Office and home workers who sit all day want to stand for part of it without replacing their desk. They need a standing desk converter: a riser that sits on an ordinary desk and carries screens on a worktop, with a keyboard and mouse on a lower tray. One person changes the height many times a week with everything in place, so the top must go straight up and stay wherever it is left. Many desks have no free socket, so it must work without power.

The worktop must also hold a phone or tablet upright while it charges (up to 270 mm long and 10 mm thick), and take a screen arm with an M8 through bolt on its centreline. Use is indoors and dry. This is a middle-priced product: cost matters, but it must not feel flimsy. We expect to sell 30,000 a year.

| Target | Limit |
|---|---|
| Worktop | at least 850 × 350 mm |
| Flat keyboard space ahead of the worktop | at least 450 × 140 mm, with mouse room on either side |
| Overall plan | at most 1,050 × 700 mm |
| Feet on the desk | within 850 × 460 mm |
| Worktop surface above desk | 125 mm or lower, up to 450 mm or higher when loaded; any height between |
| Load | 15 kg on the worktop and 2 kg on the tray, without permanent bend or tipping |
| Worktop out of level | at most 0.5° |
| Sideways or fore-and-aft drift over the lift | at most 20 mm |
| Hand force to move the top at half load | at most 80 N |
| Finger force to release it, per hand | at most 50 N |
| Mass | at most 16 kg |
| Life | 12,000 height changes |

**Design reasoning**

**Straight up from 125 mm**

I take the load as 170 N. The boards and moving steel add about 93 N, to be weighed, so the lift handles 263 N. People also lean on desks, so I check the main steel with a further 200 N.

Swinging parallel arms are the simplest lift, but they carry the top sideways. For the 325 mm rise, 400 mm arms that start flat drift 400 − √(400² − 325²) = 167 mm, against 20 mm allowed. A scissor with equal half-arms, fixed pins plumb above each other and rollers at the other ends rises straight.

The scissor could run front to back or across. My pins sit 15 mm above the desk and 32 mm below the worktop surface, so at 450 mm they are 403 mm apart in height. Front-to-back arms must fit 460 mm feet, say 420 mm between pins. Raised, they would stand on √(420² − 403²) = 118 mm, under a tray that hangs out in front. Across the width I can use 650 mm arms, which still span 510 mm at that height. They swing from 5.6° at 110 mm to 44.8° at 505 mm, and the rollers travel 186 mm.

**Where the tray goes when folded**

I want 72 mm of hand room between tray and worktop. A tray above the base would need 25 mm of rail, 15 mm of tray, 72 mm of room and 15 mm of worktop: 127 mm before any gap, and too high. So the tray sinks in front of the front rail, passing it at 8 mm, and stops 8 mm above the desk. Its pads, 7 mm thick, catch it if someone presses on it. Its 650 mm neck drops between the feet, which reach forward on both sides, and it widens to 945 mm ahead of them.

This has a price. The scissor has to stand behind the tray, so its arms lie only 74 and 101 mm either side of a line 41 mm behind the worktop's middle. Running play and flex over that narrow stance let the top lean forward. It buys the low folded height, but the level it costs is still open.

**Lifting and holding**

A ratchet stops only in steps and a motor needs a socket. A locking gas spring lifts and holds at any height. At half load, 178 N through 395 mm takes 70 J. A 1,000 N spring, rising to about 1,250 N when compressed, gives roughly 77 J over the 68.7 mm used of its 70 mm stroke.

A spring in a flat scissor has almost no lever, so its upper eye stands 31 mm above the inner arm's centreline. Folded, the spring then moves 0.14 mm per millimetre of lift and carries about 177 N. With the eye on the centreline the ratio would be 0.04 and the lift about 46 N, less than the top's own weight. The spring's full length ends the rise, and tabs on the upper tracks stand 5 mm further on as a backup. Two polyurethane buffers land on the inner arms to end the descent.

The spring hangs beside the front inner arm, so I size one arm for the whole moment. With the load over the fixed pins that is 263 N × 323 mm = 85 N m. Box tube 20 × 20 × 1.5 mm in S355 has about 525 mm³ left at its pivot hole: 160 MPa, or 285 MPa with the lean. A 1 mm wall would reach about 395 MPa with the lean and yield.

The crossings and the arms' fixed ends turn on hardened shoulder bolts in flanged polymer bushes, with each nut tight on its shoulder, so these joints can neither pinch nor work loose. The rollers are acetal, captive in steel channels with 0.6 mm of play, so a push on the tray can't lift the rear of the top out.

**Letting go**

The hands already hold the worktop, so the release goes there. Each end has a 48 × 100 mm opening with a glass-filled nylon paddle below its inner edge. A 24° squeeze pulls 16 × sin 24° = 6.5 mm of Bowden wire. The 34 mm lever on the spring's head turns that into 6.5 × 8/34 = 1.5 mm at a valve that opens at 1 mm, which leaves something for cable stretch. Either paddle works alone.

**Making 30,000 a year**

Worktop and tray are 15 mm MDF, routed and lacquered, which suits dry indoor use and their outlines without tooling. Router corners need radii, and the 20 threaded inserts sit in 12 mm blind holes that leave 3 mm of board. Arms, rails, feet and cross members are stock box tube, sawn, drilled and welded in jigs, then powder coated with bearing seats, journals and the front feet's threads masked. Pivot sleeves are reamed after welding, because weld heat moves them.

Tracks, hangers and brackets are 2 mm sheet from progressive dies, one thickness with real bend radii. The base brackets carry the spring's twist, so they are S355, bent to 3 mm inside. Foot covers and the device trough are ABS mouldings with 2 mm walls and 1° of draft. I buy the gas spring with its head, cables, bushes, buffers, inserts, nuts, pads and screw feet.

**Putting it together**

Weld, ream and coat the base and the two frames, then screw the lower tracks to the rails. Press in the bushes, nest the frames and fit the centre bolts. With the scissor fully raised, slide the extended spring onto its stud and bolt its head between the lower lugs. Put on the rollers, run the lower ones into the tracks' open ends, swing the inner arms into their brackets and bolt them. Covers, rubber pads and the front screw feet follow.

The worktop, already carrying its brackets, buffers and paddles, is bolted on, and the upper tracks go over the rollers. Cables come after that, since only taut wires keep their nipples seated. Hangers and tray go on last, screwed from below.

**Check against the brief**

- **Worktop:** 950 × 400 mm, met.
- **Keyboard space:** 161 mm of flat tray ahead of the worktop at its narrowest, at least 650 mm wide, with wings for a mouse on both sides, met.
- **Overall plan and feet:** 950 × 615 mm and 764 × 410 mm, both met.
- **Height:** 110 to 505 mm as drawn. Play and flex should leave about 493 mm under full load. Met, stepless.
- **Load:** the arms aren't shown yet: their sum leaves out the spring's push 25.5 mm beside the front one, about 83 N m sideways with the lean. The crossings' bolts pass at rated load, at 920 × 263/463 = 523 MPa of their 940, but with the lean come to about 920 MPa, which makes these bolts the weak spot: they need a thicker journal. Next comes the welded corner of the inner cross member. In 30 × 15 × 1.5 mm tube I estimate it at 280 MPa of its 355 at rated load, but with the lean it would reach 280 × 463/263 = 493 MPa and yield. So this member is 30 × 20 × 2 mm, at least 1,438/938 = 1.53 times as strong in bending and more in twist: about 183 MPa at rated load and 322 MPa with the lean, under a tenth below yield on an estimate. The whole frame has to be calculated with the sideways push, then load-tested.
- **Tipping:** met at rated load. 20 N at the tray's front edge, 219 mm ahead of the front screw feet, makes 4.4 N m, and the tray's own weight about 1.8 N m. The bare worktop, about 4 kg, holds back 7.7 N m before the steel counts. Leaning there with 200 N makes 44 N m, against at most 137 N × 237 mm = 32 N m from the empty converter, so it would tip. That stays open: the feet must reach further forward, with the tray's wings cut back to clear them when folded, or the buyer must say whether a warning on the tray is enough. Neither is in the model yet.
- **Level:** missed. I expect 0.5 to 1.0° of forward lean empty, and up to 1.2° with only a keyboard aboard. Fixed pads would leave it so. The two front feet are therefore M8 screws, turned from above through a hole in each toe cap with a 4 mm key, which the parts list still lacks. Lifting the front 8 mm over the 374 mm to the rear pads takes out 1.2° and leaves 14 mm of thread engaged. Each user levels it with the screens aboard; the lean with them is still to be measured, folded and raised, as one setting must keep every height within 0.5°. If it can't, the arms need a wider stance or closer bushes.
- **Drift:** none as drawn. That lean adds about 10 mm at full height. Met.
- **Hand force:** at half load the spring is at most 27 N out of balance; with about 40 N of friction that is 67 N. Not shown yet: a spring 6% too strong would use up the 13 N to spare, so its tolerance and the friction have to be measured. Empty or fully loaded it is 135 to 150 N, because one fixed spring can't suit every load.
- **Release:** about 23 N per hand with both paddles, met by estimate. One hand alone needs 47 N, too close to 50 N to call met. A 28 mm lever on the spring's head would ask 57 N of one hand; at 34 mm it is 57 × 28/34 = 47 N. Both rest on an assumed 200 N at the valve. The real valve may need at most 200 × 50/47 = 213 N, to be measured; a stiffer one needs a longer lever.
- **Mass:** the pieces add up to about 14.0 kg. Met, though over my own aim of 12.1 kg.
- **Life:** to be tested, with the pull-out of the hanger inserts.
- **Phone or tablet:** the slot is 304 mm long and narrows from 14 to 13 mm, with three openings in its floor for charging cables, met.
- **Screen arm:** a 10 mm hole on the centreline, 95 mm from the rear edge, met.
- **Price:** not costed.

design.py (build123d, millimetres) builds the pieces and their assembly, and ends with product, the parts list, where each made piece names the folder of its shop programs. Its other words: bodies: what moves as one, the first standing still; joins: how the copies of a body hold; joints: a tree, each at 0 in the pose drawn; after: joints that move first; holds_by: the pair that keeps a setting, or hand, or load; stops: copies that meet at the end of a range; loops: pins that close a linkage; couples: gears, screws, belts and cables; followers: pushed along until they touch; cables: drawn only; order: each copy with the way it comes from, and how far; show: about six seconds of the product at work; along: threaded on before the wire is fixed; carries: the load of its use; yearly: how many are made in a year; spec: the ratings, loads, sizes and flows of such a product; turn: leaves its place by turning. Part 1 of 2:

FILE: design.py
"""Standing desk converter: a worktop and a keyboard tray on a scissor lift with a locking gas spring.

The user sits at +y. The fixed pivots are at +x, the tracks at -x.
"""
from functools import cache
from math import asin, atan2, cos, degrees, radians, sin, sqrt, tan

from build123d import *


# Heights of the worktop: as it stands, folded and fully raised
HEIGHT, LOWEST, HIGHEST = 382, 110, 505

# Boards
BOARD, EDGE_R = 15, 1.5
BEVEL, BEVEL_ANGLE = 14, 30  # wrist bevel on both front edges
TOP_W, TOP_D, TOP_R = 950, 400, 45
GRIP_X, GRIP_Y, GRIP_W, GRIP_D, GRIP_R, GRIP_EDGE_R = 415, 110, 48, 100, 16, 4
REAR_HOLE_Y, REAR_HOLE_D = -105, 10
INSERT_PILOT, INSERT_DEPTH, SCREW_PILOT, SCREW_DEPTH = 8, 12, 2.5, 10
TRAY_Y, TRAY_DROP, TRAY_D, TRAY_NECK, TRAY_WING = 115, 102, 300, 325, 472.5
TRAY_SIDE = [(300, 0, 0), (TRAY_NECK, 8, 0), (TRAY_NECK, 125, 35), (TRAY_WING, 141, 30), (TRAY_WING, 215, 300), (457, TRAY_D, 25)]  # x, y, radius
TRAY_HOLLOW = [(255, TRAY_D, 60), (175, 260, 150)]
TRAY_SCREW_X, TRAY_SCREW_YS, TRAY_NUT_D = 310, (22, 112), 9
TRAY_PADS, TRAY_PAD_H = [(-280, 65), (0, 225), (280, 65), (-400, 225), (400, 225)], 7  # they steady the folded tray and keep its screws off the desk

# Device trough
TROUGH_Y, TROUGH_L, TROUGH_W, RIM_L, RIM_W = 118, 308, 18, 330, 26
TROUGH_DEPTH, TROUGH_PORT, TROUGH_PORT_PITCH, TROUGH_PLAY = 28, (30, 8), 100, 1

# Sheet steel, mouldings and fits
SHEET, BEND_R = 2, 1.6
BEND_OUT = BEND_R + SHEET
S355_BEND_R = 1.5 * SHEET  # the base brackets' harder strip
WALL, DRAFT = 2, 1
PLAY, M6_HOLE = 0.2, 6.6

# Shoulder bolts: every pivot turns on a plain journal, and its M6 nut is tightened against the shoulder
PIN_D, PIN_HOLE, SHOULDER_HOLE = 7.95, 8.2, 6.2
THREAD_D, THREAD_PITCH, THREAD_L, WASHER = 6, 1, 11, 1.6
NECK_D = THREAD_D - 0.65 * THREAD_PITCH
BUTTON_HEADS = {5: (9.5, 2.75, 3), 6: (10.5, 3.3, 4), 8: (14, 4.4, 5)}  # ISO 7380: across, high, key

# Base
MIDDLE_Y, PAD_H, TUBE, TUBE_R, BASE_WALL = -41, 5, 20, 2.5, 1
RAIL_Y, RAIL_L = 138, 694
END_W, END_L, END_Y = 30, 400, 10
END_X = (RAIL_L + END_W) / 2
PAD_YS, COVER_SCREW_YS, COVER_SCREW_HOLE, DRIVER_HOLE = (-178, 196), (-150, -20, 75, 165), 4, 8
LEVEL_D, LEVEL_PITCH, LEVEL_L, LEVEL_KEY = 8, 1.25, TUBE + 2, 4  # the front feet screw into nuts welded through the end members

# Scissor
ARM, ARM_WALL, ARM_END_R, ARM_HOLE = 650, 1.5, 12, 10.2
ARM_PIVOTS = (0, ARM / 2)  # the crossing and the fixed end, from the middle of an arm
PIVOT_X, PIVOT_Z, PIVOT_DROP = 330, PAD_H + TUBE / 2, 17
BUSH_D, BUSH_GRIP, BUSH_BORE, BUSH_L, BUSH_FLANGE_D, BUSH_FLANGE = 10, 0.08, 8.05, 9.5, 15, 1  # ISO 3547 flanged bearing in a 10 H7 seat
SHIM_D, SHIM = 14, 0.5  # DIN 988, between the bushes of a crossing
SLEEVE_D, SLEEVE_HOLE, SLEEVE_L = 14, 14.1, 24  # welded through the arm, and proud of it for the beads
BUSHED_W = SLEEVE_L + 2 * BUSH_FLANGE
INNER_Y = 74
OUTER_Y = INNER_Y + BUSHED_W + SHIM + PLAY
FORK = BUSHED_W + 2 * (2 * PLAY + SHEET)  # over the cheeks of a pivot bracket
STACK = (OUTER_Y - INNER_Y + BUSHED_W) / 2  # from the middle of a crossing to its outer bush flanges
BUFFER_D, BUFFER_H = 20, 30  # under the worktop: they land on the inner arms and end the descent
CROSS_W, CROSS_H, CROSS_AT, VENT_D = 30, 15, 27, 4
INNER_CROSS_H, INNER_CROSS_WALL = TUBE, 2  # its welded corners carry the most
AXLE_D, AXLE_L, AXLE_HEAD_D, AXLE_HEAD_H, AXLE_EDGE, AXLE_ROD_L = 10, 34, 14, 3, 0.5, 248  # the axles end inside their rollers
TOP_FORK_W, TOP_FORK_PITCH, TOP_FORK_FOOT = 24, 38, (56, 16)

# Tracks and rollers
TRACK_Y = RAIL_Y - TUBE / 2
LOWER_TRACK_X, LOWER_TRACK_L, LOWER_TRACK_H, LOWER_TRACK_W = -225, 228, 22, 16
STANDOFF_D, STANDOFF_L, STANDOFF_PITCH = 7.1, SHEET + TUBE, 208  # M5 clinch standoffs: heads flush inside the track, barrels through the rail
UPPER_TRACK_L, UPPER_TRACK_H, UPPER_TRACK_W, UPPER_TAB_H = 218, 2 * PIVOT_DROP, 20, 23
UPPER_FLANGE_W, UPPER_SCREW_Y, UPPER_SCREW_PITCH = 35, 27, 140
ROLLER_W, ROLLER_PLAY, ROLLER_BORE, ROLLER_WALL, HUB_D, HUB_L = 14.5, 0.6, 10.3, 2.5, 15.5, 41
ROLLER_Y = TRACK_Y - SHEET - 2 * PLAY
LOWER_ROLLER_D, UPPER_ROLLER_D = (h - 2 * SHEET - ROLLER_PLAY for h in (LOWER_TRACK_H, UPPER_TRACK_H))
OVERRUN = (1, 5)  # room for the upper rollers beyond the folded and the raised position

# Gas spring: its eyes lie along and above the arms, measured from their rolling ends
SPRING_Y, LOWER_EYE, UPPER_EYE = 48.5, (70, -7), (280, 31)
LOWER_LUG_T, LUG_RIM, LUG_TAIL = 3, 10, 4
UPPER_LUG_W, UPPER_LUG_WALL, UPPER_LUG_SHIFT = 30, 2, 5  # box tube, set toward the crossing from its eye
STUD_L, STUD_JOURNAL_D, EYE_BORE, EYE_BUSH_BORE = 32, 9.95, 12, 10.05  # the upper eye turns in a bush on a welded stud
CYLINDER_D, CYLINDER_L, EYE_W, EYE_R, EYE_NECK, ROD_D = 28, 168, 10, 9, 16, 10
STROKE, GUIDE_L, PISTON_D, PISTON_L = 70, 25, 24, 10  # the piston meets the rod's guide and ends the rise
HEAD_W, HEAD_H, HEAD_THREAD_Z, HEAD_EAR_T, HEAD_CABLE_X = 14, 31, 20, 4, -26
LEVER_X, LEVER_Z, LEVER_T = 8, 12.5, 4
CLEVIS = HEAD_W + 2 * (PLAY + LOWER_LUG_T)  # over the lower lugs
NIPPLE_D, NIPPLE_SEAT, WIRE_SLOT = 4.5, 3.5, 1.8  # the wire drops through a slot, and its ball swivels in the round end

# Squeeze paddles, measured from their pins with +x outward
PADDLE_X, PADDLE_Y, PADDLE_DROP, SQUEEZE = 372, 60, 9, 24
PADDLE_L, PADDLE_BACK, PADDLE_TIP, PADDLE_FLOOR, PADDLE_RIM, PADDLE_WALL, PADDLE_TOE = 112, -8, 35, -23, -17, 3, (6, 13)
CRADLE_L, CRADLE_BACK, CRADLE_FRONT, CRADLE_DEPTH = 118, -27, 15, 34
CRADLE_SCREW_X, CABLE_Y, CABLE_Z, CABLE_TAB_W = -17, -37, -16, 32
PADDLE_PIN_D, PADDLE_PIN_L, PADDLE_PIN_HEAD, PADDLE_PIN_THREAD, PADDLE_HOLE = 4, 125, (7, 1.5), 9, 4.2
SPLITTER_AT, SPLITTER_PITCH, CLIPS, CLIP_REACH = (55, -20), 30, [(-220, 100), (-40, -32), (200, 0)], 9

# Tray hangers, measured from the tray's rear edge and underside
HANGER_X, HANGER_H = TRAY_NECK + 2, TRAY_DROP - BOARD
HANGER_REAR, HANGER_FRONT, HANGER_REAR_LEAN, HANGER_FRONT_LEAN = 1, 100, 12, 22
HANGER_WINDOWS = [[(61, 13), (79, 13), (57, 70), (39, 70)], [(15, 13), (33, 13), (23, 42), (15, 42)]]
HANGER_RIB_L, HANGER_RIB_W = 56, (13, 22)
HANGER_FLANGE, HANGER_TOP_FLANGE, HANGER_TAIL_Y, HANGER_TAIL_H = 30, 40, -22, 18  # the tail is the heel that the tray's load bears on
HANGER_SCREW_X, HANGER_SCREW_YS = 10, (-8, 35, 60)

# Foot covers, measured from their inner face and lower rim
FOOT_X, FOOT_Z, FOOT_W, FOOT_H, FOOT_L, FOOT_Y, FOOT_EDGE_R, NOSE_R, SEAM_Y = 341, 4, 41, 37, 410, 11, 4, 20, 31
SCOOP_CENTRE, SCOOP_R, SCOOP_END, SCOOP_RISE = (10, -7), 42, -4, 16
LEDGE_W, LEDGE_Z, LEDGE_YS, LEDGE_SLOPE = 5, 27, (-171, 98), 30
BLISTER_OUT, BLISTER_L, BLISTER_R = 24, 60, 10
NOTCH_Y, NOTCH_L, NOTCH_Z, NOTCH_H, GROOVE_PITCH, GROOVE_L, GROOVE_DEPTH = 47, 24, 27.5, 9, 6, 15, 0.8
COVER_BOSS_D, COVER_PILOT, COVER_PILOT_DEPTH, TOE_PILOT_DEPTH = 7, 2.8, 10, 13


def arm_angle(height):
    return degrees(asin((height - BOARD - PIVOT_DROP - PIVOT_Z) / ARM))


def roller_x(height):
    return PIVOT_X - ARM * cos(radians(arm_angle(height)))


def frames(height):
    """Where the outer and the inner frame lie: each has its origin between its rollers and x along its arms."""
    x, angle = roller_x(height), arm_angle(height)
    return Pos(x, MIDDLE_Y, PIVOT_Z) * Rot(Y=-angle), Pos(x, MIDDLE_Y, height - BOARD - PIVOT_DROP) * Rot(Y=angle)


def spring_eyes(height):
    return [(frame * Pos(u, SPRING_Y, v)).position for frame, (u, v) in zip(frames(height), (LOWER_EYE, UPPER_EYE))]


def spring_length(height):
    lower, upper = spring_eyes(height)
    return (upper - lower).length


SIDES = (-1, 1)
TRACK_X = (roller_x(LOWEST) - OVERRUN[0] + roller_x(HIGHEST) + OVERRUN[1]) / 2
STANDOFF_XS = [LOWER_TRACK_X + s * STANDOFF_PITCH / 2 for s in SIDES]
FOLDED = radians(arm_angle(LOWEST))
BUFFER_X = roller_x(LOWEST) + (BUFFER_H - PIVOT_DROP + TUBE / 2 / cos(FOLDED)) / tan(FOLDED) + BUFFER_D / 2
BUFFERS = [(BUFFER_X, MIDDLE_Y + s * INNER_Y) for s in SIDES]
ROD_L = spring_length(HIGHEST) - EYE_NECK - CYLINDER_L + GUIDE_L - HEAD_THREAD_Z
PIVOT_JOURNAL, CENTRE_JOURNAL, LOWER_JOURNAL, STUD_JOURNAL = FORK - SHEET, WASHER + 2 * STACK + PLAY, CLEVIS + PLAY, EYE_W + 2 * PLAY
TRAY_SCREWS = [(s * TRAY_SCREW_X, y) for s in SIDES for y in TRAY_SCREW_YS]
TRACK_SCREWS = [(TRACK_X + k * UPPER_SCREW_PITCH / 2, MIDDLE_Y + s * (TRACK_Y - UPPER_SCREW_Y)) for s in SIDES for k in SIDES]
FORK_SCREWS = [(PIVOT_X + k * TOP_FORK_PITCH / 2, MIDDLE_Y + s * OUTER_Y) for s in SIDES for k in SIDES]
CRADLE_SCREWS = [(s * (PADDLE_X + CRADLE_SCREW_X), PADDLE_Y + k * CABLE_Y) for s in SIDES for k in SIDES]
HANGER_SCREWS = [(s * (HANGER_X - HANGER_SCREW_X), TRAY_Y + y) for s in SIDES for y in HANGER_SCREW_YS]
INSERTS = TRACK_SCREWS + FORK_SCREWS + CRADLE_SCREWS + BUFFERS + HANGER_SCREWS
SMALL_SCREWS = [(SPLITTER_AT[0], SPLITTER_AT[1] + s * SPLITTER_PITCH / 2) for s in SIDES] + [(x, y + CLIP_REACH) for x, y in CLIPS]
CENTRED_UP = (Align.CENTER, Align.CENTER, Align.MIN)
CENTRED_DOWN = (Align.CENTER, Align.CENTER, Align.MAX)


def outline(corners):
    """A polygon through (x, y, corner radius)."""
    with BuildSketch() as sketch:
        with BuildLine():
            Polyline(*[c[:2] for c in corners], close=True)
        make_face()
        for x, y, radius in corners:
            if radius:
                fillet(sketch.vertices().sort_by_distance((x, y, 0))[0], radius)
    return sketch.sketch


def both_sides(corners):
    return corners + [(-x, y, r) for x, y, r in reversed(corners)]


def bent(*points, radius=BEND_R):
    """The section of bent sheet: its outside runs through the points and turns square to the left."""
    lefts = [Vector(y0 - y1, x1 - x0).normalized() * SHEET for (x0, y0), (x1, y1) in zip(points, points[1:])]
    inside = [Vector(p) + a + b for p, a, b in zip(points, [Vector(), *lefts], [*lefts, Vector()])]
    bends = [0 < k < len(points) - 1 for k in range(len(points))]
    return outline([(*p, (radius + SHEET) * b) for p, b in zip(points, bends)] + [(p.X, p.Y, radius * b) for p, b in zip(inside[::-1], bends)])


def box_tube(width, height, wall, length):
    """Rectangular tube along x."""
    with BuildPart() as tube:
        with BuildSketch(Plane.YZ):
            RectangleRounded(width, height, TUBE_R)
            RectangleRounded(width - 2 * wall, height - 2 * wall, TUBE_R - wall, mode=Mode.SUBTRACT)
        extrude(amount=length / 2, both=True)
    return tube.part


# ---------------------------------------------------------------- boards

def front_edge(y, hollow=()):
    """An outline that shares only its front edge with a board."""
    return outline(both_sides([(TOP_W / 2 + 2 * BEVEL, -TOP_D, 0), (TOP_W / 2 + 2 * BEVEL, y, 0), *hollow]))


def under_bevel(plan):
    with BuildPart() as block:
        extrude(plan, BOARD, dir=(0, 0, 1))
        top = block.faces().sort_by(Axis.Z)[-1]
        chamfer(top.edges(), BEVEL, BEVEL * tan(radians(BEVEL_ANGLE)), reference=top)
    return block.part


def tray_outline():
    return outline(both_sides(TRAY_SIDE + TRAY_HOLLOW))


def make_worktop():
    with BuildPart() as top:
        with BuildSketch():
            RectangleRounded(TOP_W, TOP_D, TOP_R)
            with Locations([(s * GRIP_X, GRIP_Y) for s in SIDES]):
                RectangleRounded(GRIP_W, GRIP_D, GRIP_R, mode=Mode.SUBTRACT)
        extrude(amount=BOARD)
        fillet([e for w in top.faces().sort_by(Axis.Z)[-1].inner_wires() for e in w.edges()], GRIP_EDGE_R)
        fillet(top.faces().sort_by(Axis.Z)[-1].outer_wire().edges(), EDGE_R)
        add(under_bevel(front_edge(TOP_D / 2)), mode=Mode.INTERSECT)
        for length, width, depth in ((RIM_L, RIM_W, WALL), (TROUGH_L, TROUGH_W, BOARD)):
            with BuildSketch(Plane.XY.offset(BOARD)), Locations((0, TROUGH_Y)):
                SlotOverall(length + TROUGH_PLAY, width + TROUGH_PLAY)
            extrude(amount=-depth, mode=Mode.SUBTRACT)
        with Locations((0, REAR_HOLE_Y)):
            Hole(REAR_HOLE_D / 2)
        with Locations(INSERTS):
            Hole(INSERT_PILOT / 2, INSERT_DEPTH)
        with Locations(SMALL_SCREWS):
            Hole(SCREW_PILOT / 2, SCREW_DEPTH)
    return top.part


def make_tray():
    with BuildPart() as tray:
        extrude(tray_outline(), BOARD, dir=(0, 0, 1))
        fillet(tray.edges().group_by(Axis.Z)[-1], EDGE_R)
        add(under_bevel(front_edge(TRAY_D, TRAY_HOLLOW)), mode=Mode.INTERSECT)
        with Locations(TRAY_SCREWS):
            Hole(TRAY_NUT_D / 2)
    return tray.part


def make_trough():
    with BuildPart() as trough:
        with BuildSketch():
            SlotOverall(RIM_L, RIM_W)
        extrude(amount=-WALL)
        with BuildSketch(Plane.XY.offset(-WALL)):
            SlotOverall(TROUGH_L, TROUGH_W)
        extrude(amount=WALL - TROUGH_DEPTH, taper=DRAFT)
        fillet(trough.edges().group_by(Axis.Z)[0], 1.5 * WALL)
        with BuildSketch():
            SlotOverall(TROUGH_L - 2 * WALL, TROUGH_W - 2 * WALL)
        extrude(amount=WALL - TROUGH_DEPTH, taper=DRAFT, mode=Mode.SUBTRACT)
        fillet(trough.edges().filter_by_position(Axis.Z, WALL - TROUGH_DEPTH - 0.1, WALL - TROUGH_DEPTH + 0.1), WALL / 2)
        with BuildSketch(), GridLocations(TROUGH_PORT_PITCH, 0, 3, 1):
            SlotOverall(*TROUGH_PORT)  # for charging cables
        extrude(amount=-TROUGH_DEPTH, mode=Mode.SUBTRACT)
    return trough.part


def hanger_rib():
    """The flange that stiffens a hanger's rear edge, which lies along z."""
    with BuildPart() as rib:
        with BuildSketch():
            add(bent((-HANGER_FLANGE, -BEND_OUT), (0, -BEND_OUT), (0, SHEET)))
        extrude(amount=HANGER_RIB_L)
        with BuildSketch(Plane.XZ):
            add(outline([(SHEET, 0, 0), (SHEET, HANGER_RIB_L, 0), (-HANGER_RIB_W[1], HANGER_RIB_L, 3), (-HANGER_RIB_W[0], 0, 3)]))
        extrude(amount=HANGER_FLANGE, both=True, mode=Mode.INTERSECT)
    return rib.part


def make_right_hanger():
    """The hanger at +x; its inner face lies on x = 0 and the tray's underside on z = 0."""
    low, high = BEND_R, HANGER_H - BEND_OUT
    tail = HANGER_H - HANGER_TAIL_H
    rear = HANGER_REAR + (tail - low) * tan(radians(HANGER_REAR_LEAN))
    front = HANGER_FRONT - (high - low) * tan(radians(HANGER_FRONT_LEAN))
    with BuildPart() as hanger:
        with BuildSketch(Plane.XZ):
            add(bent((-HANGER_FLANGE, -SHEET), (SHEET, -SHEET), (SHEET, HANGER_H), (-HANGER_TOP_FLANGE, HANGER_H)))
        extrude(amount=HANGER_FRONT, both=True)
        with BuildSketch(Plane.YZ):
            add(outline([(HANGER_REAR, -SHEET, 0), (HANGER_FRONT, -SHEET, 0), (HANGER_FRONT, low, 0), (front, high, 0), (front, HANGER_H, 0),
                         (HANGER_TAIL_Y, HANGER_H, 0), (HANGER_TAIL_Y, tail, 3), (rear, tail, 3), (HANGER_REAR, low, 0)]))
            for window in HANGER_WINDOWS:
                add(outline([(y, z, 3) for y, z in window]), mode=Mode.SUBTRACT)
        extrude(amount=HANGER_TOP_FLANGE, both=True, mode=Mode.INTERSECT)
        with BuildSketch(), Locations((TRAY_SCREW_X - HANGER_X, HANGER_FRONT)):
            SlotCenterToCenter(2 * (TRAY_SCREW_YS[1] - HANGER_FRONT), 20, rotation=90)  # tongue for the front screw
        extrude(amount=-SHEET)
        with Locations(Pos(SHEET, HANGER_REAR, low) * Rot(X=-HANGER_REAR_LEAN) * Pos(Z=2 * SHEET)):
            add(hanger_rib())
        with Locations([(TRAY_SCREW_X - HANGER_X, y) for y in TRAY_SCREW_YS]):
            Hole(M6_HOLE / 2, SHEET)
        with Locations([(-HANGER_SCREW_X, y) for y in HANGER_SCREW_YS if y > HANGER_REAR]):
            Hole(DRIVER_HOLE / 2, SHEET)  # the driver reaches the screws above through these
        with Locations([(-HANGER_SCREW_X, y, HANGER_H) for y in HANGER_SCREW_YS]):
            Hole(M6_HOLE / 2, SHEET)
    return hanger.part


def make_left_hanger():
    return mirror(make_right_hanger(), Plane.YZ)


# ---------------------------------------------------------------- base

def make_rail():
    with BuildPart() as rail:
        add(box_tube(TUBE, TUBE, BASE_WALL, RAIL_L))
        with Locations(Plane.XZ), Locations([(x, 0) for x in STANDOFF_XS]):
            Hole((STANDOFF_D + PLAY) / 2)
    return rail.part


def make_end_member():
    with BuildPart() as member:
        add(box_tube(END_W, TUBE, BASE_WALL, END_L), rotation=(0, 0, 90))
        for side, diameter in ((1, COVER_SCREW_HOLE), (-1, DRIVER_HOLE)):
            with Locations([(0, y - END_Y, side * TUBE / 2) for y in COVER_SCREW_YS]):
                Hole(diameter / 2, TUBE / 2)
        with Locations((0, PAD_YS[1] - END_Y)):
            Hole(SLEEVE_HOLE / 2)  # for the front foot's nut
    return member.part


def make_base_bracket():
    """The bolt's shoulder seats on the cheek at +y."""
    back = RAIL_L / 2 - PIVOT_X
    with BuildPart() as bracket:
        with BuildSketch():
            add(bent((-TUBE, -FORK / 2), (back, -FORK / 2), (back, FORK / 2), (-TUBE, FORK / 2), radius=S355_BEND_R))
        extrude(amount=TUBE / 2, both=True)
        with BuildSketch(Plane.XZ):
            Circle(TUBE / 2)
            Rectangle(back, TUBE, align=(Align.MIN, Align.CENTER))
            Circle(SHOULDER_HOLE / 2, mode=Mode.SUBTRACT)
        extrude(amount=FORK, both=True, mode=Mode.INTERSECT)
        with Locations(across(-FORK / 2, -1)):
            Hole(PIN_HOLE / 2, SHEET)
    return bracket.part


def make_lower_track():
    """Its back lies on y = 0, and it opens toward -y."""
    half = LOWER_TRACK_H / 2
    with BuildPart() as track:
        with BuildSketch(Plane.YZ):
            add(bent((-LOWER_TRACK_W, -half), (0, -half), (0, half), (-LOWER_TRACK_W, half)))
        extrude(amount=LOWER_TRACK_L / 2, both=True)
        fillet(track.edges().filter_by(Axis.Z).group_by(Axis.Y)[0], 5)
        with Locations(Plane.XZ), GridLocations(STANDOFF_PITCH, 0, 2, 1):
            Hole(STANDOFF_D / 2)
    return track.part

@cache
def foot_body(inset, blisters):
    """The solid form of the covers at +x; with an inset of one wall, the room inside them."""
    with BuildPart() as body:
        with BuildSketch(), Locations((FOOT_W / 2, FOOT_Y)):
            Rectangle(FOOT_W - 2 * inset, FOOT_L - 2 * inset)
        extrude(amount=FOOT_H - inset, taper=DRAFT)
        fillet(body.edges().group_by(Axis.Z)[-1].sort_by(Axis.Y)[-1], NOSE_R - inset)
        fillet([e for e in body.edges() if e.center().Z > 1 and abs(e.center().X - FOOT_W / 2) > 1], FOOT_EDGE_R - inset)
        with BuildSketch(Plane.XZ.offset(-SCOOP_END), mode=Mode.PRIVATE) as scoop:
            with Locations((-1, 10)):
                Rectangle(FOOT_W + 10, FOOT_H, align=Align.MIN)
            with Locations(SCOOP_CENTRE):
                Circle(SCOOP_R - inset, mode=Mode.SUBTRACT)
        extrude(scoop.sketch, FOOT_L, dir=(0, -1, 0), mode=Mode.SUBTRACT)
        extrude(scoop.sketch, 2 * (SEAM_Y - SCOOP_END), dir=(0, SEAM_Y - SCOOP_END, SCOOP_RISE), mode=Mode.SUBTRACT)
        with BuildSketch(Plane.XY.offset(LEDGE_Z - inset)), Locations((0, sum(LEDGE_YS) / 2)):
            Rectangle(2 * LEDGE_W + inset, LEDGE_YS[1] - LEDGE_YS[0] + inset)
        extrude(amount=FOOT_H - LEDGE_Z + 2 * WALL, taper=-LEDGE_SLOPE, mode=Mode.SUBTRACT)
        if blisters:  # over the base pivots
            with BuildSketch(), Locations([(0, MIDDLE_Y + s * INNER_Y) for s in SIDES]):
                RectangleRounded(2 * (BLISTER_OUT - inset), BLISTER_L - 2 * inset, BLISTER_R - inset)
            extrude(amount=LEDGE_Z - inset, taper=DRAFT)
    return body.part


@cache
def cover_form(end, blisters):
    """The outside of the rear cover (end -1) or the toe cap (end 1)."""
    with BuildPart() as form:
        add(foot_body(0, blisters))
        with BuildSketch(), Locations((0, SEAM_Y + end * FOOT_L / 2)):
            Rectangle(FOOT_L, FOOT_L)
        extrude(amount=2 * FOOT_H, taper=DRAFT / 2, mode=Mode.INTERSECT)
        if blisters:  # slots for the inner arms
            with BuildSketch(), Locations([(WALL + 1, MIDDLE_Y + s * INNER_Y) for s in SIDES]):
                Rectangle(2 * BLISTER_OUT, TUBE + 2 * BUSH_FLANGE, align=(Align.MAX, Align.CENTER))
            extrude(amount=FOOT_H, taper=-DRAFT, mode=Mode.SUBTRACT)
        if end > 0:  # grip grooves over the notch
            with Locations((FOOT_W, NOTCH_Y, FOOT_H)), GridLocations(0, GROOVE_PITCH, 1, 4):
                Box(2 * GROOVE_L, GROOVE_PITCH / 2, 2 * GROOVE_DEPTH, mode=Mode.SUBTRACT)
    return form.part


def notch_tool():
    """What opens the window in a toe cap's outer wall."""
    with BuildPart() as tool:
        with BuildSketch(Plane.YZ.offset(FOOT_W - 2 * WALL)), Locations((NOTCH_Y, NOTCH_Z)):
            Rectangle(NOTCH_L, NOTCH_H)
        extrude(amount=FOOT_W)
    return tool.part


def make_cover(end, blisters):
    seat = Plane.XY.offset(PAD_H + TUBE - FOOT_Z)
    screws = [(END_X - FOOT_X, y) for y in COVER_SCREW_YS if (y - SEAM_Y) * end > 0]
    with BuildPart() as cover:
        add(cover_form(end, blisters))
        with BuildPart(mode=Mode.SUBTRACT):  # the room inside, less the bosses that stand on the end member
            add(foot_body(WALL, blisters))
            with BuildSketch(seat), Locations(screws):
                Circle(COVER_BOSS_D / 2)
            extrude(amount=FOOT_H, taper=-DRAFT, mode=Mode.SUBTRACT)
        with BuildSketch(seat), Locations(screws):
            Circle(COVER_PILOT / 2)
        extrude(amount=TOE_PILOT_DEPTH if end > 0 else COVER_PILOT_DEPTH, taper=DRAFT / 2, mode=Mode.SUBTRACT)
        with BuildSketch(), Locations((0, MIDDLE_Y + end * RAIL_Y)):
            Rectangle(4 * WALL, TUBE + 1.5)  # gap for the rail
        extrude(amount=seat.origin.Z + 0.5, taper=DRAFT, mode=Mode.SUBTRACT)
        if end > 0:
            add(notch_tool(), mode=Mode.SUBTRACT)
            with BuildSketch(Plane.XY.offset(FOOT_H - 2 * WALL)), Locations((END_X - FOOT_X, PAD_YS[1])):
                Circle(DRIVER_HOLE / 2)  # for the key that turns the front foot
            extrude(amount=3 * WALL, taper=DRAFT, mode=Mode.SUBTRACT)
    return cover.part


def make_right_cover():
    return make_cover(-1, True)


def make_right_toe():
    return make_cover(1, True)


def make_left_cover():
    return mirror(make_cover(-1, False), Plane.YZ)


def make_left_toe():
    return mirror(make_cover(1, False), Plane.YZ)


# ---------------------------------------------------------------- scissor

def make_arm():
    with BuildPart() as arm:
        add(box_tube(TUBE, TUBE, ARM_WALL, ARM + 2 * ARM_END_R))
        with BuildSketch(Plane.XZ):
            SlotCenterToCenter(ARM, 2 * ARM_END_R)
            with Locations([(x, 0) for x in ARM_PIVOTS]):
                Circle(SLEEVE_HOLE / 2, mode=Mode.SUBTRACT)
            with Locations((-ARM / 2, 0)):
                Circle(ARM_HOLE / 2, mode=Mode.SUBTRACT)
        extrude(amount=TUBE, both=True, mode=Mode.INTERSECT)
    return arm.part


def make_pivot_sleeve():
    return make_ring(BUSH_D, SLEEVE_D, SLEEVE_L)


def make_cross_member(arm_y, height=CROSS_H, wall=ARM_WALL):
    with BuildPart() as member:
        add(box_tube(CROSS_W, height, wall, 2 * arm_y - TUBE), rotation=(0, 0, 90))
        with Locations((0, 0, -height / 2)):
            Hole(VENT_D / 2, height / 2)  # vent for welding
    return member.part


def make_outer_cross():
    return make_cross_member(OUTER_Y)


def make_inner_cross():
    return make_cross_member(INNER_Y, INNER_CROSS_H, INNER_CROSS_WALL)


def make_lower_lug():
    """Its eye is at the origin; its root grips the cross member's side and underside."""
    side, tip = CROSS_AT + CROSS_W / 2 - LOWER_EYE[0], CROSS_AT - CROSS_W / 2 + TUBE_R - LOWER_EYE[0]
    top = TUBE / 2 - LOWER_EYE[1]
    root = [(side, top - TUBE_R), (side, top - CROSS_H), (tip, top - CROSS_H), (tip, top - CROSS_H - LUG_TAIL)]
    with BuildPart() as lug:
        with BuildSketch() as plate:
            with BuildLine():
                eye = CenterArc((0, 0), LUG_RIM, 0, 360, mode=Mode.PRIVATE)
                Polyline(*root)
                left = PointArcTangentLine(root[0], eye, Side.LEFT)
                right = PointArcTangentLine(root[-1], eye, Side.RIGHT)
                TangentArc(left @ 1, right @ 1, tangent=left % 1)
            make_face()
            fillet(plate.vertices().sort_by_distance((*root[1], 0))[0], TUBE_R)
            Circle(PIN_HOLE / 2, mode=Mode.SUBTRACT)
        extrude(amount=LOWER_LUG_T / 2, both=True)
    return lug.part


def make_upper_lug():
    """A stub of box tube along x that stands on the front inner arm; its eye is at the origin."""
    length = UPPER_EYE[1] - TUBE / 2 + LUG_RIM
    with BuildPart() as lug:
        with Locations((LUG_RIM - length / 2, 0, -UPPER_LUG_SHIFT)):
            add(box_tube(TUBE, UPPER_LUG_W, UPPER_LUG_WALL, length))
        with Locations(Plane.XZ):
            Hole(SLEEVE_HOLE / 2)
    return lug.part


def journal(d, length):
    """Half the section of a journal below z = 0, from the tip of its thread over neck and shoulder."""
    tip, neck = -length - THREAD_L, -length - THREAD_PITCH
    return [(0, tip, 0), (THREAD_D / 2, tip, 0), (THREAD_D / 2, neck, 0), (NECK_D / 2, neck, 0), (NECK_D / 2, -length, 0), (d / 2, -length, 0), (d / 2, 0, 0)]


def button_head(size):
    head_d, head_h, _ = BUTTON_HEADS[size]
    return [(head_d / 2, 0, 0), (head_d / 2, 0.4 * head_h, 0.4 * head_h), (0.32 * head_d, head_h, 0.4 * head_h), (0, head_h, 0)]


def socket_screw(size, shank):
    _, head_h, key = BUTTON_HEADS[size]
    with BuildPart() as screw:
        with BuildSketch(Plane.XZ):
            add(outline(shank + button_head(size)))
        revolve(axis=Axis.Z)
        with BuildSketch(Plane.XY.offset(head_h)):
            RegularPolygon(key / 2, 6, major_radius=False)
        extrude(amount=-0.6 * head_h, mode=Mode.SUBTRACT)
    return screw.part


def make_pivot_bolt():
    return socket_screw(8, journal(PIN_D, PIVOT_JOURNAL))


def make_centre_bolt():
    return socket_screw(8, journal(PIN_D, CENTRE_JOURNAL))


def make_lower_spring_bolt():
    return socket_screw(8, journal(PIN_D, LOWER_JOURNAL))


def make_spring_stud():
    with BuildPart() as stud:
        with BuildSketch(Plane.XZ):
            add(outline(journal(STUD_JOURNAL_D, STUD_JOURNAL) + [(SLEEVE_D / 2, 0, 0), (SLEEVE_D / 2, STUD_L, 0), (0, STUD_L, 0)]))
        revolve(axis=Axis.Z)
    return stud.part


def make_axle():
    with BuildPart() as axle:
        Cylinder(AXLE_HEAD_D / 2, AXLE_HEAD_H, align=CENTRED_UP)
        Cylinder(AXLE_D / 2, AXLE_L, align=CENTRED_DOWN)
        chamfer([axle.edges().sort_by(Axis.Z)[k] for k in (0, -1)], AXLE_EDGE)
    return axle.part


def make_axle_rod():
    with BuildPart() as rod:
        Cylinder(AXLE_D / 2, AXLE_ROD_L)
    return rod.part


def make_roller(diameter, hub_length):
    """A slightly crowned wheel below z = 0, whose bore widens from under the crown. A long hub keeps it in its track."""
    rim, middle = diameter / 2, -ROLLER_W / 2
    edge = rim + middle * tan(radians(DRAFT))
    with BuildPart() as roller:
        with BuildSketch(Plane.XZ):
            Polygon((0, -ROLLER_W), (edge, -ROLLER_W), (rim, middle), (edge, 0), (0, 0), align=None)
        revolve(axis=Axis.Z)
        chamfer([roller.edges().sort_by(Axis.Z)[k] for k in (0, -1)], 0.8)
        if hub_length > ROLLER_W:
            with BuildSketch(Plane.XY.offset(-ROLLER_W)):
                Circle(HUB_D / 2)
            extrude(amount=ROLLER_W - hub_length, taper=DRAFT)
            for z, way in ((0, -1), (-ROLLER_W, 1)):  # cored to a web between hub and rim
                with BuildSketch(Plane.XY.offset(z)):
                    Circle(rim - ROLLER_WALL)
                    Circle(HUB_D / 2, mode=Mode.SUBTRACT)
                extrude(amount=way * (ROLLER_W - ROLLER_WALL) / 2, taper=DRAFT, mode=Mode.SUBTRACT)
        with BuildSketch(Plane.XY.offset(middle)):
            Circle(ROLLER_BORE / 2)
        extrude(amount=HUB_L, both=True, taper=-0.6, mode=Mode.SUBTRACT)
    return roller.part


def make_lower_roller():
    return make_roller(LOWER_ROLLER_D, ROLLER_W)


def make_upper_roller():
    return make_roller(UPPER_ROLLER_D, HUB_L)


def make_upper_track():
    """Its back lies on y = 0, and it opens toward -y; a tab shuts each end."""
    half, end = UPPER_TRACK_H / 2, UPPER_TRACK_L / 2 + BEND_OUT
    with BuildPart() as track:
        with BuildSketch(Plane.YZ):
            add(bent((-UPPER_TRACK_W, -half), (0, -half), (0, half), (-UPPER_FLANGE_W, half)))
        extrude(amount=UPPER_TRACK_L / 2, both=True)
        with BuildSketch():
            add(bent((end, -UPPER_TRACK_W), (end, 0), (-end, 0), (-end, -UPPER_TRACK_W)))
        extrude(amount=UPPER_TAB_H / 2, both=True)
        with Locations((0, -UPPER_SCREW_Y, half)), GridLocations(UPPER_SCREW_PITCH, 0, 2, 1):
            Hole(M6_HOLE / 2, SHEET)
    return track.part


def make_top_bracket():
    """The bolt's shoulder seats on the cheek at +y."""
    with BuildPart() as bracket:
        with BuildSketch(Plane.YZ):
            add(bent((FORK / 2, -TOP_FORK_W), (FORK / 2, PIVOT_DROP), (-FORK / 2, PIVOT_DROP), (-FORK / 2, -TOP_FORK_W)))
        extrude(amount=TOP_FORK_W / 2, both=True)
        with BuildSketch(Plane.XZ):
            Circle(TOP_FORK_W / 2)
            Rectangle(TOP_FORK_W, PIVOT_DROP, align=(Align.CENTER, Align.MIN))
            Circle(SHOULDER_HOLE / 2, mode=Mode.SUBTRACT)
        extrude(amount=FORK, both=True, mode=Mode.INTERSECT)
        with Locations(across(-FORK / 2, -1)):
            Hole(PIN_HOLE / 2, SHEET)
        with BuildSketch(Plane.XY.offset(PIVOT_DROP)):
            RectangleRounded(*TOP_FORK_FOOT, 4)
            with GridLocations(TOP_FORK_PITCH, 0, 2, 1):
                Circle(M6_HOLE / 2, mode=Mode.SUBTRACT)
        extrude(amount=-SHEET)
    return bracket.part


# ---------------------------------------------------------------- release

def paddle_plan(inset):
    back, tip, side = PADDLE_BACK + inset, PADDLE_TIP - inset, PADDLE_L / 2 - inset
    return outline([(back, -side, 4 - inset), (tip, -side, 10 - inset), (tip, side, 10 - inset), (back, side, 4 - inset)])


def make_paddle():
    heel, turn = PADDLE_DROP - SHEET, radians(SQUEEZE)
    toe = [(x, (heel - x * sin(turn)) / cos(turn)) for x in PADDLE_TOE]  # the heel rests on the bracket, the flat toe ends the squeeze
    with BuildPart() as paddle:
        with BuildSketch(Plane.XY.offset(PADDLE_FLOOR)):
            add(paddle_plan(0))
        extrude(amount=heel - PADDLE_FLOOR, taper=DRAFT / 2)
        fillet(paddle.edges().group_by(Axis.Z)[0], PADDLE_WALL)
        with BuildSketch(Plane.XY.offset(PADDLE_FLOOR + PADDLE_WALL)):
            add(paddle_plan(PADDLE_WALL))
        extrude(amount=-2 * PADDLE_FLOOR, taper=-DRAFT / 2, mode=Mode.SUBTRACT)
        with BuildSketch(Plane.XZ):
            Polygon((-4, heel), *toe, (PADDLE_TOE[1] + 6, PADDLE_RIM), (PADDLE_TIP, PADDLE_RIM), (PADDLE_TIP, heel), align=None)
            Circle(PADDLE_HOLE / 2)
        extrude(amount=PADDLE_L, both=True, mode=Mode.SUBTRACT)
        with BuildSketch(Plane.XY.offset(CABLE_Z)), Locations((PADDLE_BACK, CABLE_Y)):
            Rectangle(3 * PADDLE_WALL, WIRE_SLOT)
        extrude(amount=heel - CABLE_Z + 1, taper=-DRAFT, mode=Mode.SUBTRACT)
        with Locations(Plane.YZ.offset(PADDLE_BACK)), Locations((CABLE_Y, CABLE_Z)):
            Hole(NIPPLE_SEAT / 2, 2 * PADDLE_WALL)
    return paddle.part


def make_paddle_bracket():
    top, low, tab = PADDLE_DROP, PADDLE_DROP - CRADLE_DEPTH, CRADLE_BACK - BEND_OUT
    with BuildPart() as bracket:
        with BuildSketch(Plane.YZ):
            add(bent((CRADLE_L / 2, low), (CRADLE_L / 2, top), (-CRADLE_L / 2, top), (-CRADLE_L / 2, low)))
        extrude(amount=CRADLE_L, both=True)
        with BuildSketch(Plane.XZ):
            add(outline([(CRADLE_BACK, top, 0), (CRADLE_BACK, low, 3), (CRADLE_FRONT, low, 8), (CRADLE_FRONT, top, 0)]))
            Circle(PADDLE_HOLE / 2, mode=Mode.SUBTRACT)
        extrude(amount=CRADLE_L, both=True, mode=Mode.INTERSECT)
        with BuildSketch(Plane.XZ.offset(-CABLE_Y)):  # the tab that the cable's sheath rests on
            add(bent((CRADLE_BACK + SHEET, top), (tab, top), (tab, low)))
        extrude(amount=CABLE_TAB_W / 2, both=True)
        with Locations(Plane.YZ.offset(tab)), Locations((CABLE_Y, CABLE_Z)):
            Hole(M6_HOLE / 2, SHEET)
        with BuildSketch(Plane.XY.offset(top)):
            with Locations((CRADLE_BACK, 0)):
                RectangleRounded(32, 36, 4)  # clears the pivot bracket
            with Locations([(CRADLE_SCREW_X, s * CABLE_Y) for s in SIDES]):
                Circle(M6_HOLE / 2)
        extrude(amount=-SHEET, mode=Mode.SUBTRACT)
    return bracket.part


def make_paddle_pin():
    with BuildPart() as pin:
        Cylinder(PADDLE_PIN_HEAD[0] / 2, PADDLE_PIN_HEAD[1], align=CENTRED_UP)
        Cylinder(PADDLE_PIN_D / 2, PADDLE_PIN_L, align=CENTRED_DOWN)
    return pin.part


# ---------------------------------------------------------------- bought parts

def make_bush():
    with BuildPart() as bush:
        Cylinder(BUSH_FLANGE_D / 2, BUSH_FLANGE, align=CENTRED_UP)
        Cylinder((BUSH_D + BUSH_GRIP) / 2, BUSH_L - BUSH_FLANGE, align=CENTRED_DOWN)
        Hole(BUSH_BORE / 2)
    return bush.part


def make_gas_cylinder():
    """Its eye is at the origin."""
    with BuildPart() as cylinder:
        with Locations((0, 0, -EYE_NECK)):
            Cylinder(CYLINDER_D / 2, CYLINDER_L, align=CENTRED_DOWN)
        fillet(cylinder.edges().filter_by(GeomType.CIRCLE), 4)
        with Locations((0, 0, 32 - EYE_NECK - CYLINDER_L)):
            Torus(CYLINDER_D / 2 + 0.5, 1.5, mode=Mode.SUBTRACT)  # crimp
        with BuildSketch(Plane.XZ):
            Circle(EYE_R)
            Rectangle(2 * EYE_R, EYE_NECK, align=(Align.CENTER, Align.MAX))
            Circle(EYE_BORE / 2, mode=Mode.SUBTRACT)
        extrude(amount=EYE_W / 2, both=True)
        with Locations((0, 0, GUIDE_L - EYE_NECK - CYLINDER_L)):
            Cylinder((PISTON_D + 0.1) / 2, STROKE + PISTON_L, align=CENTRED_UP, mode=Mode.SUBTRACT)
            Hole((ROD_D + 0.1) / 2, GUIDE_L)
    return cylinder.part


def make_gas_rod():
    with BuildPart() as rod:
        Cylinder(ROD_D / 2, ROD_L, align=CENTRED_UP)
        with Locations((0, 0, ROD_L)):
            Cylinder(PISTON_D / 2, PISTON_L, align=CENTRED_UP)
        Hole(2.05, 15)
    return rod.part


def make_valve_pin():
    with BuildPart() as pin:
        Cylinder(2, 17, align=CENTRED_UP)
        fillet(pin.edges().sort_by(Axis.Z)[0], 1.9)
    return pin.part


def make_release_head():
    ear, under = HEAD_CABLE_X - 7, HEAD_H - HEAD_EAR_T
    with BuildPart() as head:
        with BuildSketch(Plane.XZ):
            add(outline([(-10, -9, 8), (12, -9, 10), (12, HEAD_H, 2), (ear, HEAD_H, 1), (ear, under, 1), (-10, under, 1)]))
            Circle(PIN_HOLE / 2, mode=Mode.SUBTRACT)
            with Locations((LEVER_X, LEVER_Z)):
                Circle(1.5, mode=Mode.SUBTRACT)
        extrude(amount=HEAD_W / 2, both=True)
        with Locations((0, 0, HEAD_THREAD_Z)):
            Box(30, 6.4, 12, align=CENTRED_DOWN, mode=Mode.SUBTRACT)
        with Locations((0, 0, HEAD_H)):
            Hole(ROD_D / 2, HEAD_H - HEAD_THREAD_Z)
        with Locations((HEAD_CABLE_X, 0, HEAD_H)):
            Hole(M6_HOLE / 2, HEAD_EAR_T)
        with Locations([(1, s * HEAD_W / 2, under - 5) for s in SIDES]):
            Box(16, 1.6, 12, mode=Mode.SUBTRACT)  # sunk panels
    return head.part


def make_release_lever():
    with BuildPart() as lever:
        with BuildSketch(Plane.XZ), Locations((3, 0)):
            RectangleRounded(LEVER_X - HEAD_CABLE_X + 8, LEVER_T, 1.5, align=(Align.MAX, Align.CENTER))
        extrude(amount=3, both=True)
        Cylinder(1.45, HEAD_W, rotation=(90, 0, 0))
        with Locations((HEAD_CABLE_X - LEVER_X, 0)):
            Hole(NIPPLE_SEAT / 2)
            Box(10, WIRE_SLOT, LEVER_T, align=(Align.MAX, Align.CENTER, Align.CENTER), mode=Mode.SUBTRACT)
    return lever.part


def make_adjuster():
    with BuildPart() as adjuster:
        Cylinder(3, 14, align=CENTRED_DOWN)
        with BuildSketch():
            RegularPolygon(4, 6, major_radius=False)
        extrude(amount=4)
        Cylinder(3.3, 16, align=CENTRED_UP)
        Hole(1)
        with Locations((0, 0, 16)):
            Hole(2.55, 10)
    return adjuster.part


def make_nipple():
    with BuildPart() as nipple:
        Sphere(NIPPLE_D / 2)
    return nipple.part


def make_splitter():
    with BuildPart() as splitter:
        with BuildSketch():
            RectangleRounded(50, 20, 3)
        extrude(amount=-9)
        with BuildSketch():
            SlotCenterToCenter(SPLITTER_PITCH, 10, rotation=90)
            with GridLocations(0, SPLITTER_PITCH, 1, 2):
                Circle(2, mode=Mode.SUBTRACT)
        extrude(amount=-1.5)
    return splitter.part


def make_clip():
    with BuildPart() as clip:
        with BuildSketch(Plane.YZ):
            Rectangle(CLIP_REACH + 5, 1.5, align=(Align.MIN, Align.MAX))
            with Locations((0, -4)):
                Circle(4)
                Circle(2.5, mode=Mode.SUBTRACT)
        extrude(amount=5, both=True)
        with Locations((0, CLIP_REACH)):
            Hole(2)
    return clip.part


def make_button_screw(d, length):
    return socket_screw(d, [(0, -length, 0), (d / 2, -length, 0), (d / 2, 0, 0)])


def make_tray_nut():
    with BuildPart() as nut:
        Cone(7.5, 6.5, 1.5, align=CENTRED_UP)
        Cylinder(TRAY_NUT_D / 2, BOARD - 1, align=CENTRED_DOWN)
        with Locations((0, 0, -BOARD)):
            Hole(3, BOARD - 2)
    return nut.part


def make_tapping_screw():
    with BuildPart() as screw:
        with BuildSketch(Plane.XZ):
            add(outline([(0, -9.5, 0), (0.35, -9.5, 0), (1.75, -6.7, 0), (1.75, 0, 0), (3.3, 0, 0), (3.3, 2.9, 1.5), (0, 2.9, 0)]))
        revolve(axis=Axis.Z)
    return screw.part


def make_nut(d, flats, height, collar=0):
    with BuildPart() as nut:
        with BuildSketch():
            RegularPolygon(flats / 2, 6, major_radius=False)
        extrude(amount=height)
        if collar:
            with Locations((0, 0, height)):
                Cone(0.47 * flats, 0.4 * flats, collar, align=CENTRED_UP)
        Hole(d / 2)
    return nut.part


def make_ring(bore, outside, height):
    with BuildPart() as ring:
        Cylinder(outside / 2, height, align=CENTRED_UP)
        Hole(bore / 2)
    return ring.part

def make_buffer():
    with BuildPart() as buffer:
        Cylinder(BUFFER_D / 2, BUFFER_H, align=CENTRED_UP)
        with Locations((0, 0, BUFFER_H)):
            CounterBoreHole(M6_HOLE / 2, 5.5, BUFFER_H - SHEET)
    return buffer.part


def make_pad(height):
    with BuildPart() as pad:
        Cone(8.4, 10, height, align=CENTRED_DOWN)
    return pad.part


def make_levelling_foot():
    """Its base lies below z = 0, and its stud has a socket in the upper end."""
    with BuildPart() as foot:
        add(make_pad(PAD_H))
        Cylinder(LEVEL_D / 2, LEVEL_L, align=CENTRED_UP)
        with BuildSketch(Plane.XY.offset(LEVEL_L)):
            RegularPolygon(LEVEL_KEY / 2, 6, major_radius=False)
        extrude(amount=-5, mode=Mode.SUBTRACT)
    return foot.part

# ---------------------------------------------------------------- places

def across(y, side):
    """At y, with z turned toward that side."""
    return Pos(0, y, 0) * Rot(X=-90 * side)


def facing(side):
    return Rot(Z=0 if side > 0 else 180)


OUTER, INNER = frames(HEIGHT)
ARMS = [frame * Pos(ARM / 2, s * y) for frame, y in ((OUTER, OUTER_Y), (INNER, INNER_Y)) for s in SIDES]
EYE_A, EYE_B = spring_eyes(HEIGHT)
SPRING = Pos(EYE_A) * Rot(Y=degrees(atan2(EYE_B.X - EYE_A.X, EYE_B.Z - EYE_A.Z)))
SPRING_TOP = SPRING * Pos(Z=spring_length(HEIGHT))
LEVER = SPRING * Pos(LEVER_X, 0, LEVER_Z)
UNDER_TOP, TRAY = Pos(Z=HEIGHT - BOARD), Pos(0, TRAY_Y, HEIGHT - TRAY_DROP)
BASE, DOWN = Pos(0, MIDDLE_Y, PIVOT_Z), Rot(X=180)
PADDLES = [UNDER_TOP * Pos(s * PADDLE_X, PADDLE_Y, -PADDLE_DROP) * facing(s) for s in SIDES]
BASE_PIVOTS = [BASE * Pos(PIVOT_X, s * INNER_Y) for s in SIDES]
TOP_PIVOTS = [UNDER_TOP * Pos(PIVOT_X, MIDDLE_Y + s * OUTER_Y, -PIVOT_DROP) for s in SIDES]
END_PIVOTS = list(zip(BASE_PIVOTS + TOP_PIVOTS, SIDES * 2))
CROSSINGS = [OUTER * Pos(ARM / 2, s * (INNER_Y + OUTER_Y) / 2) for s in SIDES]
# Each nut washer's seat on a journal's shoulder; a lock nut lies on the washer
SHOULDERS = [*(p * across(STACK + PLAY, 1) for p in CROSSINGS), SPRING * across(CLEVIS / 2 + PLAY, 1), SPRING_TOP * across(-STUD_JOURNAL / 2, -1)]
THIN_NUT, NIPPLE_OUT = 3, sqrt(NIPPLE_D ** 2 - NIPPLE_SEAT ** 2) / 2
CABLE_TAB_X = CRADLE_BACK - BEND_OUT
# Each cable adjuster's seat: on the plate's outer face with z toward the sheath, and the plate's thickness
SEATS = [(p * Pos(CABLE_TAB_X, CABLE_Y, CABLE_Z) * Rot(Y=-90), SHEET) for p in PADDLES] + [(SPRING * Pos(HEAD_CABLE_X, 0, HEAD_H), HEAD_EAR_T)]
NIPPLES = [*(p * Pos(PADDLE_BACK + PADDLE_WALL + NIPPLE_OUT, CABLE_Y, CABLE_Z) * Rot(Y=90) for p in PADDLES),
           LEVER * Pos(HEAD_CABLE_X - LEVER_X, 0, -LEVER_T / 2 - NIPPLE_OUT) * DOWN]

if __name__ == "__main__":
    rail, end_member, base_bracket, lower_track = make_rail(), make_end_member(), make_base_bracket(), make_lower_track()
    arm, bush, axle, lower_lug = make_arm(), make_bush(), make_axle(), make_lower_lug()
    pivot_sleeve, pivot_bolt, centre_bolt = make_pivot_sleeve(), make_pivot_bolt(), make_centre_bolt()
    lower_roller, upper_roller, upper_track, top_bracket = make_lower_roller(), make_upper_roller(), make_upper_track(), make_top_bracket()
    paddle, paddle_bracket, paddle_pin = make_paddle(), make_paddle_bracket(), make_paddle_pin()
    track_screw, top_screw, tapping_screw = make_button_screw(5, 12), make_button_screw(6, 10), make_tapping_screw()
    lock_nut, pin_nut, cable_nut = make_nut(THREAD_D, 10, 5.2, 1.8), make_nut(4, 7, 3.2, 1.8), make_nut(6, 10, THIN_NUT)
    washer, nut_washer = make_ring(8.4, 16, WASHER), make_ring(6.4, 18, WASHER)
    standoff, insert, tray_nut, buffer = make_ring(5, STANDOFF_D, STANDOFF_L), make_ring(6, 10, 10), make_tray_nut(), make_buffer()
    adjuster, nipple, clip, pad, tray_pad = make_adjuster(), make_nipple(), make_clip(), make_pad(PAD_H), make_pad(TRAY_PAD_H)
    cross = Pos(CROSS_AT, 0, (TUBE - CROSS_H) / 2)
    shim, eye_bush = make_ring(8.1, SHIM_D, SHIM), make_ring(EYE_BUSH_BORE, EYE_BORE + BUSH_GRIP, EYE_W)
    upper_eye = INNER * Pos(UPPER_EYE[0], 0, UPPER_EYE[1])
    foot_nut, levelling_foot = make_ring(LEVEL_D, SLEEVE_D, LEVEL_L), make_levelling_foot()
    assembly = Compound(children=[
        *[BASE * Pos(0, s * RAIL_Y) * rail for s in SIDES],  # Rail
        *[Pos(s * END_X, END_Y, PIVOT_Z) * end_member for s in SIDES],  # End member
        *[p * Rot(X=90 - 90 * s) * base_bracket for p, s in zip(BASE_PIVOTS, SIDES)],  # Base bracket
        *[BASE * Pos(LOWER_TRACK_X, s * TRACK_Y) * facing(s) * lower_track for s in SIDES],  # Lower track
        *[BASE * Pos(X=x) * across(s * (TRACK_Y - SHEET), s) * standoff for s in SIDES for x in STANDOFF_XS],  # Track standoff
        *[BASE * Pos(X=x) * across(s * (TRACK_Y + TUBE), s) * track_screw for s in SIDES for x in STANDOFF_XS],  # Track screw
        Pos(-FOOT_X, 0, FOOT_Z) * make_left_cover(),  # Left cover-1
        Pos(-FOOT_X, 0, FOOT_Z) * make_left_toe(),  # Left toe cap-1
        Pos(FOOT_X, 0, FOOT_Z) * make_right_cover(),  # Right cover-1
        Pos(FOOT_X, 0, FOOT_Z) * make_right_toe(),  # Right toe cap-1
        *[Pos(s * END_X, y, PAD_H + TUBE - BASE_WALL) * DOWN * tapping_screw for s in SIDES for y in COVER_SCREW_YS],  # Cover screw
        *[Pos(s * END_X, PAD_YS[0], PAD_H) * pad for s in SIDES],  # Base pad
        *[Pos(s * END_X, PAD_YS[1], PAD_H) * foot_nut for s in SIDES],  # Foot nut
        *[Pos(s * END_X, PAD_YS[1], PAD_H) * levelling_foot for s in SIDES],  # Levelling foot
        *[p * arm for p in ARMS],  # Arm
        *[p * Pos(X=x) * across(-SLEEVE_L / 2, 1) * pivot_sleeve for p in ARMS for x in ARM_PIVOTS],  # Pivot sleeve
        *[p * Pos(X=x) * across(s * SLEEVE_L / 2, s) * bush for p in ARMS for x in ARM_PIVOTS for s in SIDES],  # Bush
        OUTER * cross * make_outer_cross(),  # Outer cross member-1
        INNER * Pos(CROSS_AT, 0, (TUBE - INNER_CROSS_H) / 2) * make_inner_cross(),  # Inner cross member-1
        *[OUTER * across(s * (OUTER_Y - TUBE / 2), -s) * axle for s in SIDES],  # Axle
        INNER * across(0, 1) * make_axle_rod(),  # Axle rod-1
        *[OUTER * across(s * ROLLER_Y, s) * lower_roller for s in SIDES],  # Lower roller
        *[INNER * across(s * ROLLER_Y, s) * upper_roller for s in SIDES],  # Upper roller
        *[OUTER * Pos(LOWER_EYE[0], SPRING_Y, LOWER_EYE[1]) * across(s * ((HEAD_W + LOWER_LUG_T) / 2 + PLAY), -1) * lower_lug for s in SIDES],  # Lower lug
        upper_eye * Pos(Y=INNER_Y) * Rot(Y=-90) * make_upper_lug(),  # Upper lug-1
        upper_eye * across(SPRING_Y + STUD_JOURNAL / 2, 1) * make_spring_stud(),  # Spring stud-1
        *[p * across(-STACK - WASHER, -1) * centre_bolt for p in CROSSINGS],  # Centre bolt
        *[p * across(-s * FORK / 2, -s) * pivot_bolt for p, s in END_PIVOTS],  # Pivot bolt
        SPRING * across(-CLEVIS / 2, -1) * make_lower_spring_bolt(),  # Lower spring bolt-1
        *[p * across(-SHIM / 2, 1) * shim for p in CROSSINGS],  # Shim
        *[p * across(-STACK, -1) * washer for p in CROSSINGS],  # Washer
        *[p * nut_washer for p in SHOULDERS],  # Nut washer
        *[p * across(s * FORK / 2, s) * lock_nut for p, s in END_PIVOTS],  # Lock nut
        *[p * Pos(Z=WASHER) * lock_nut for p in SHOULDERS],  # Lock nut
        SPRING_TOP * across(-EYE_W / 2, 1) * eye_bush,  # Eye bush-1
        SPRING_TOP * make_gas_cylinder(),  # Gas spring cylinder-1
        SPRING * Pos(Z=HEAD_THREAD_Z) * make_gas_rod(),  # Gas spring rod-1
        SPRING * Pos(Z=LEVER_Z + LEVER_T / 2) * make_valve_pin(),  # Gas spring pin-1
        SPRING * Pos(Z=HEAD_H) * Rot(Z=30) * make_nut(ROD_D, 16, 5),  # Rod nut-1
        SPRING * make_release_head(),  # Release head-1
        LEVER * make_release_lever(),  # Release lever-1
        UNDER_TOP * make_worktop(),  # Worktop-1
        Pos(0, TROUGH_Y, HEIGHT) * make_trough(),  # Trough-1
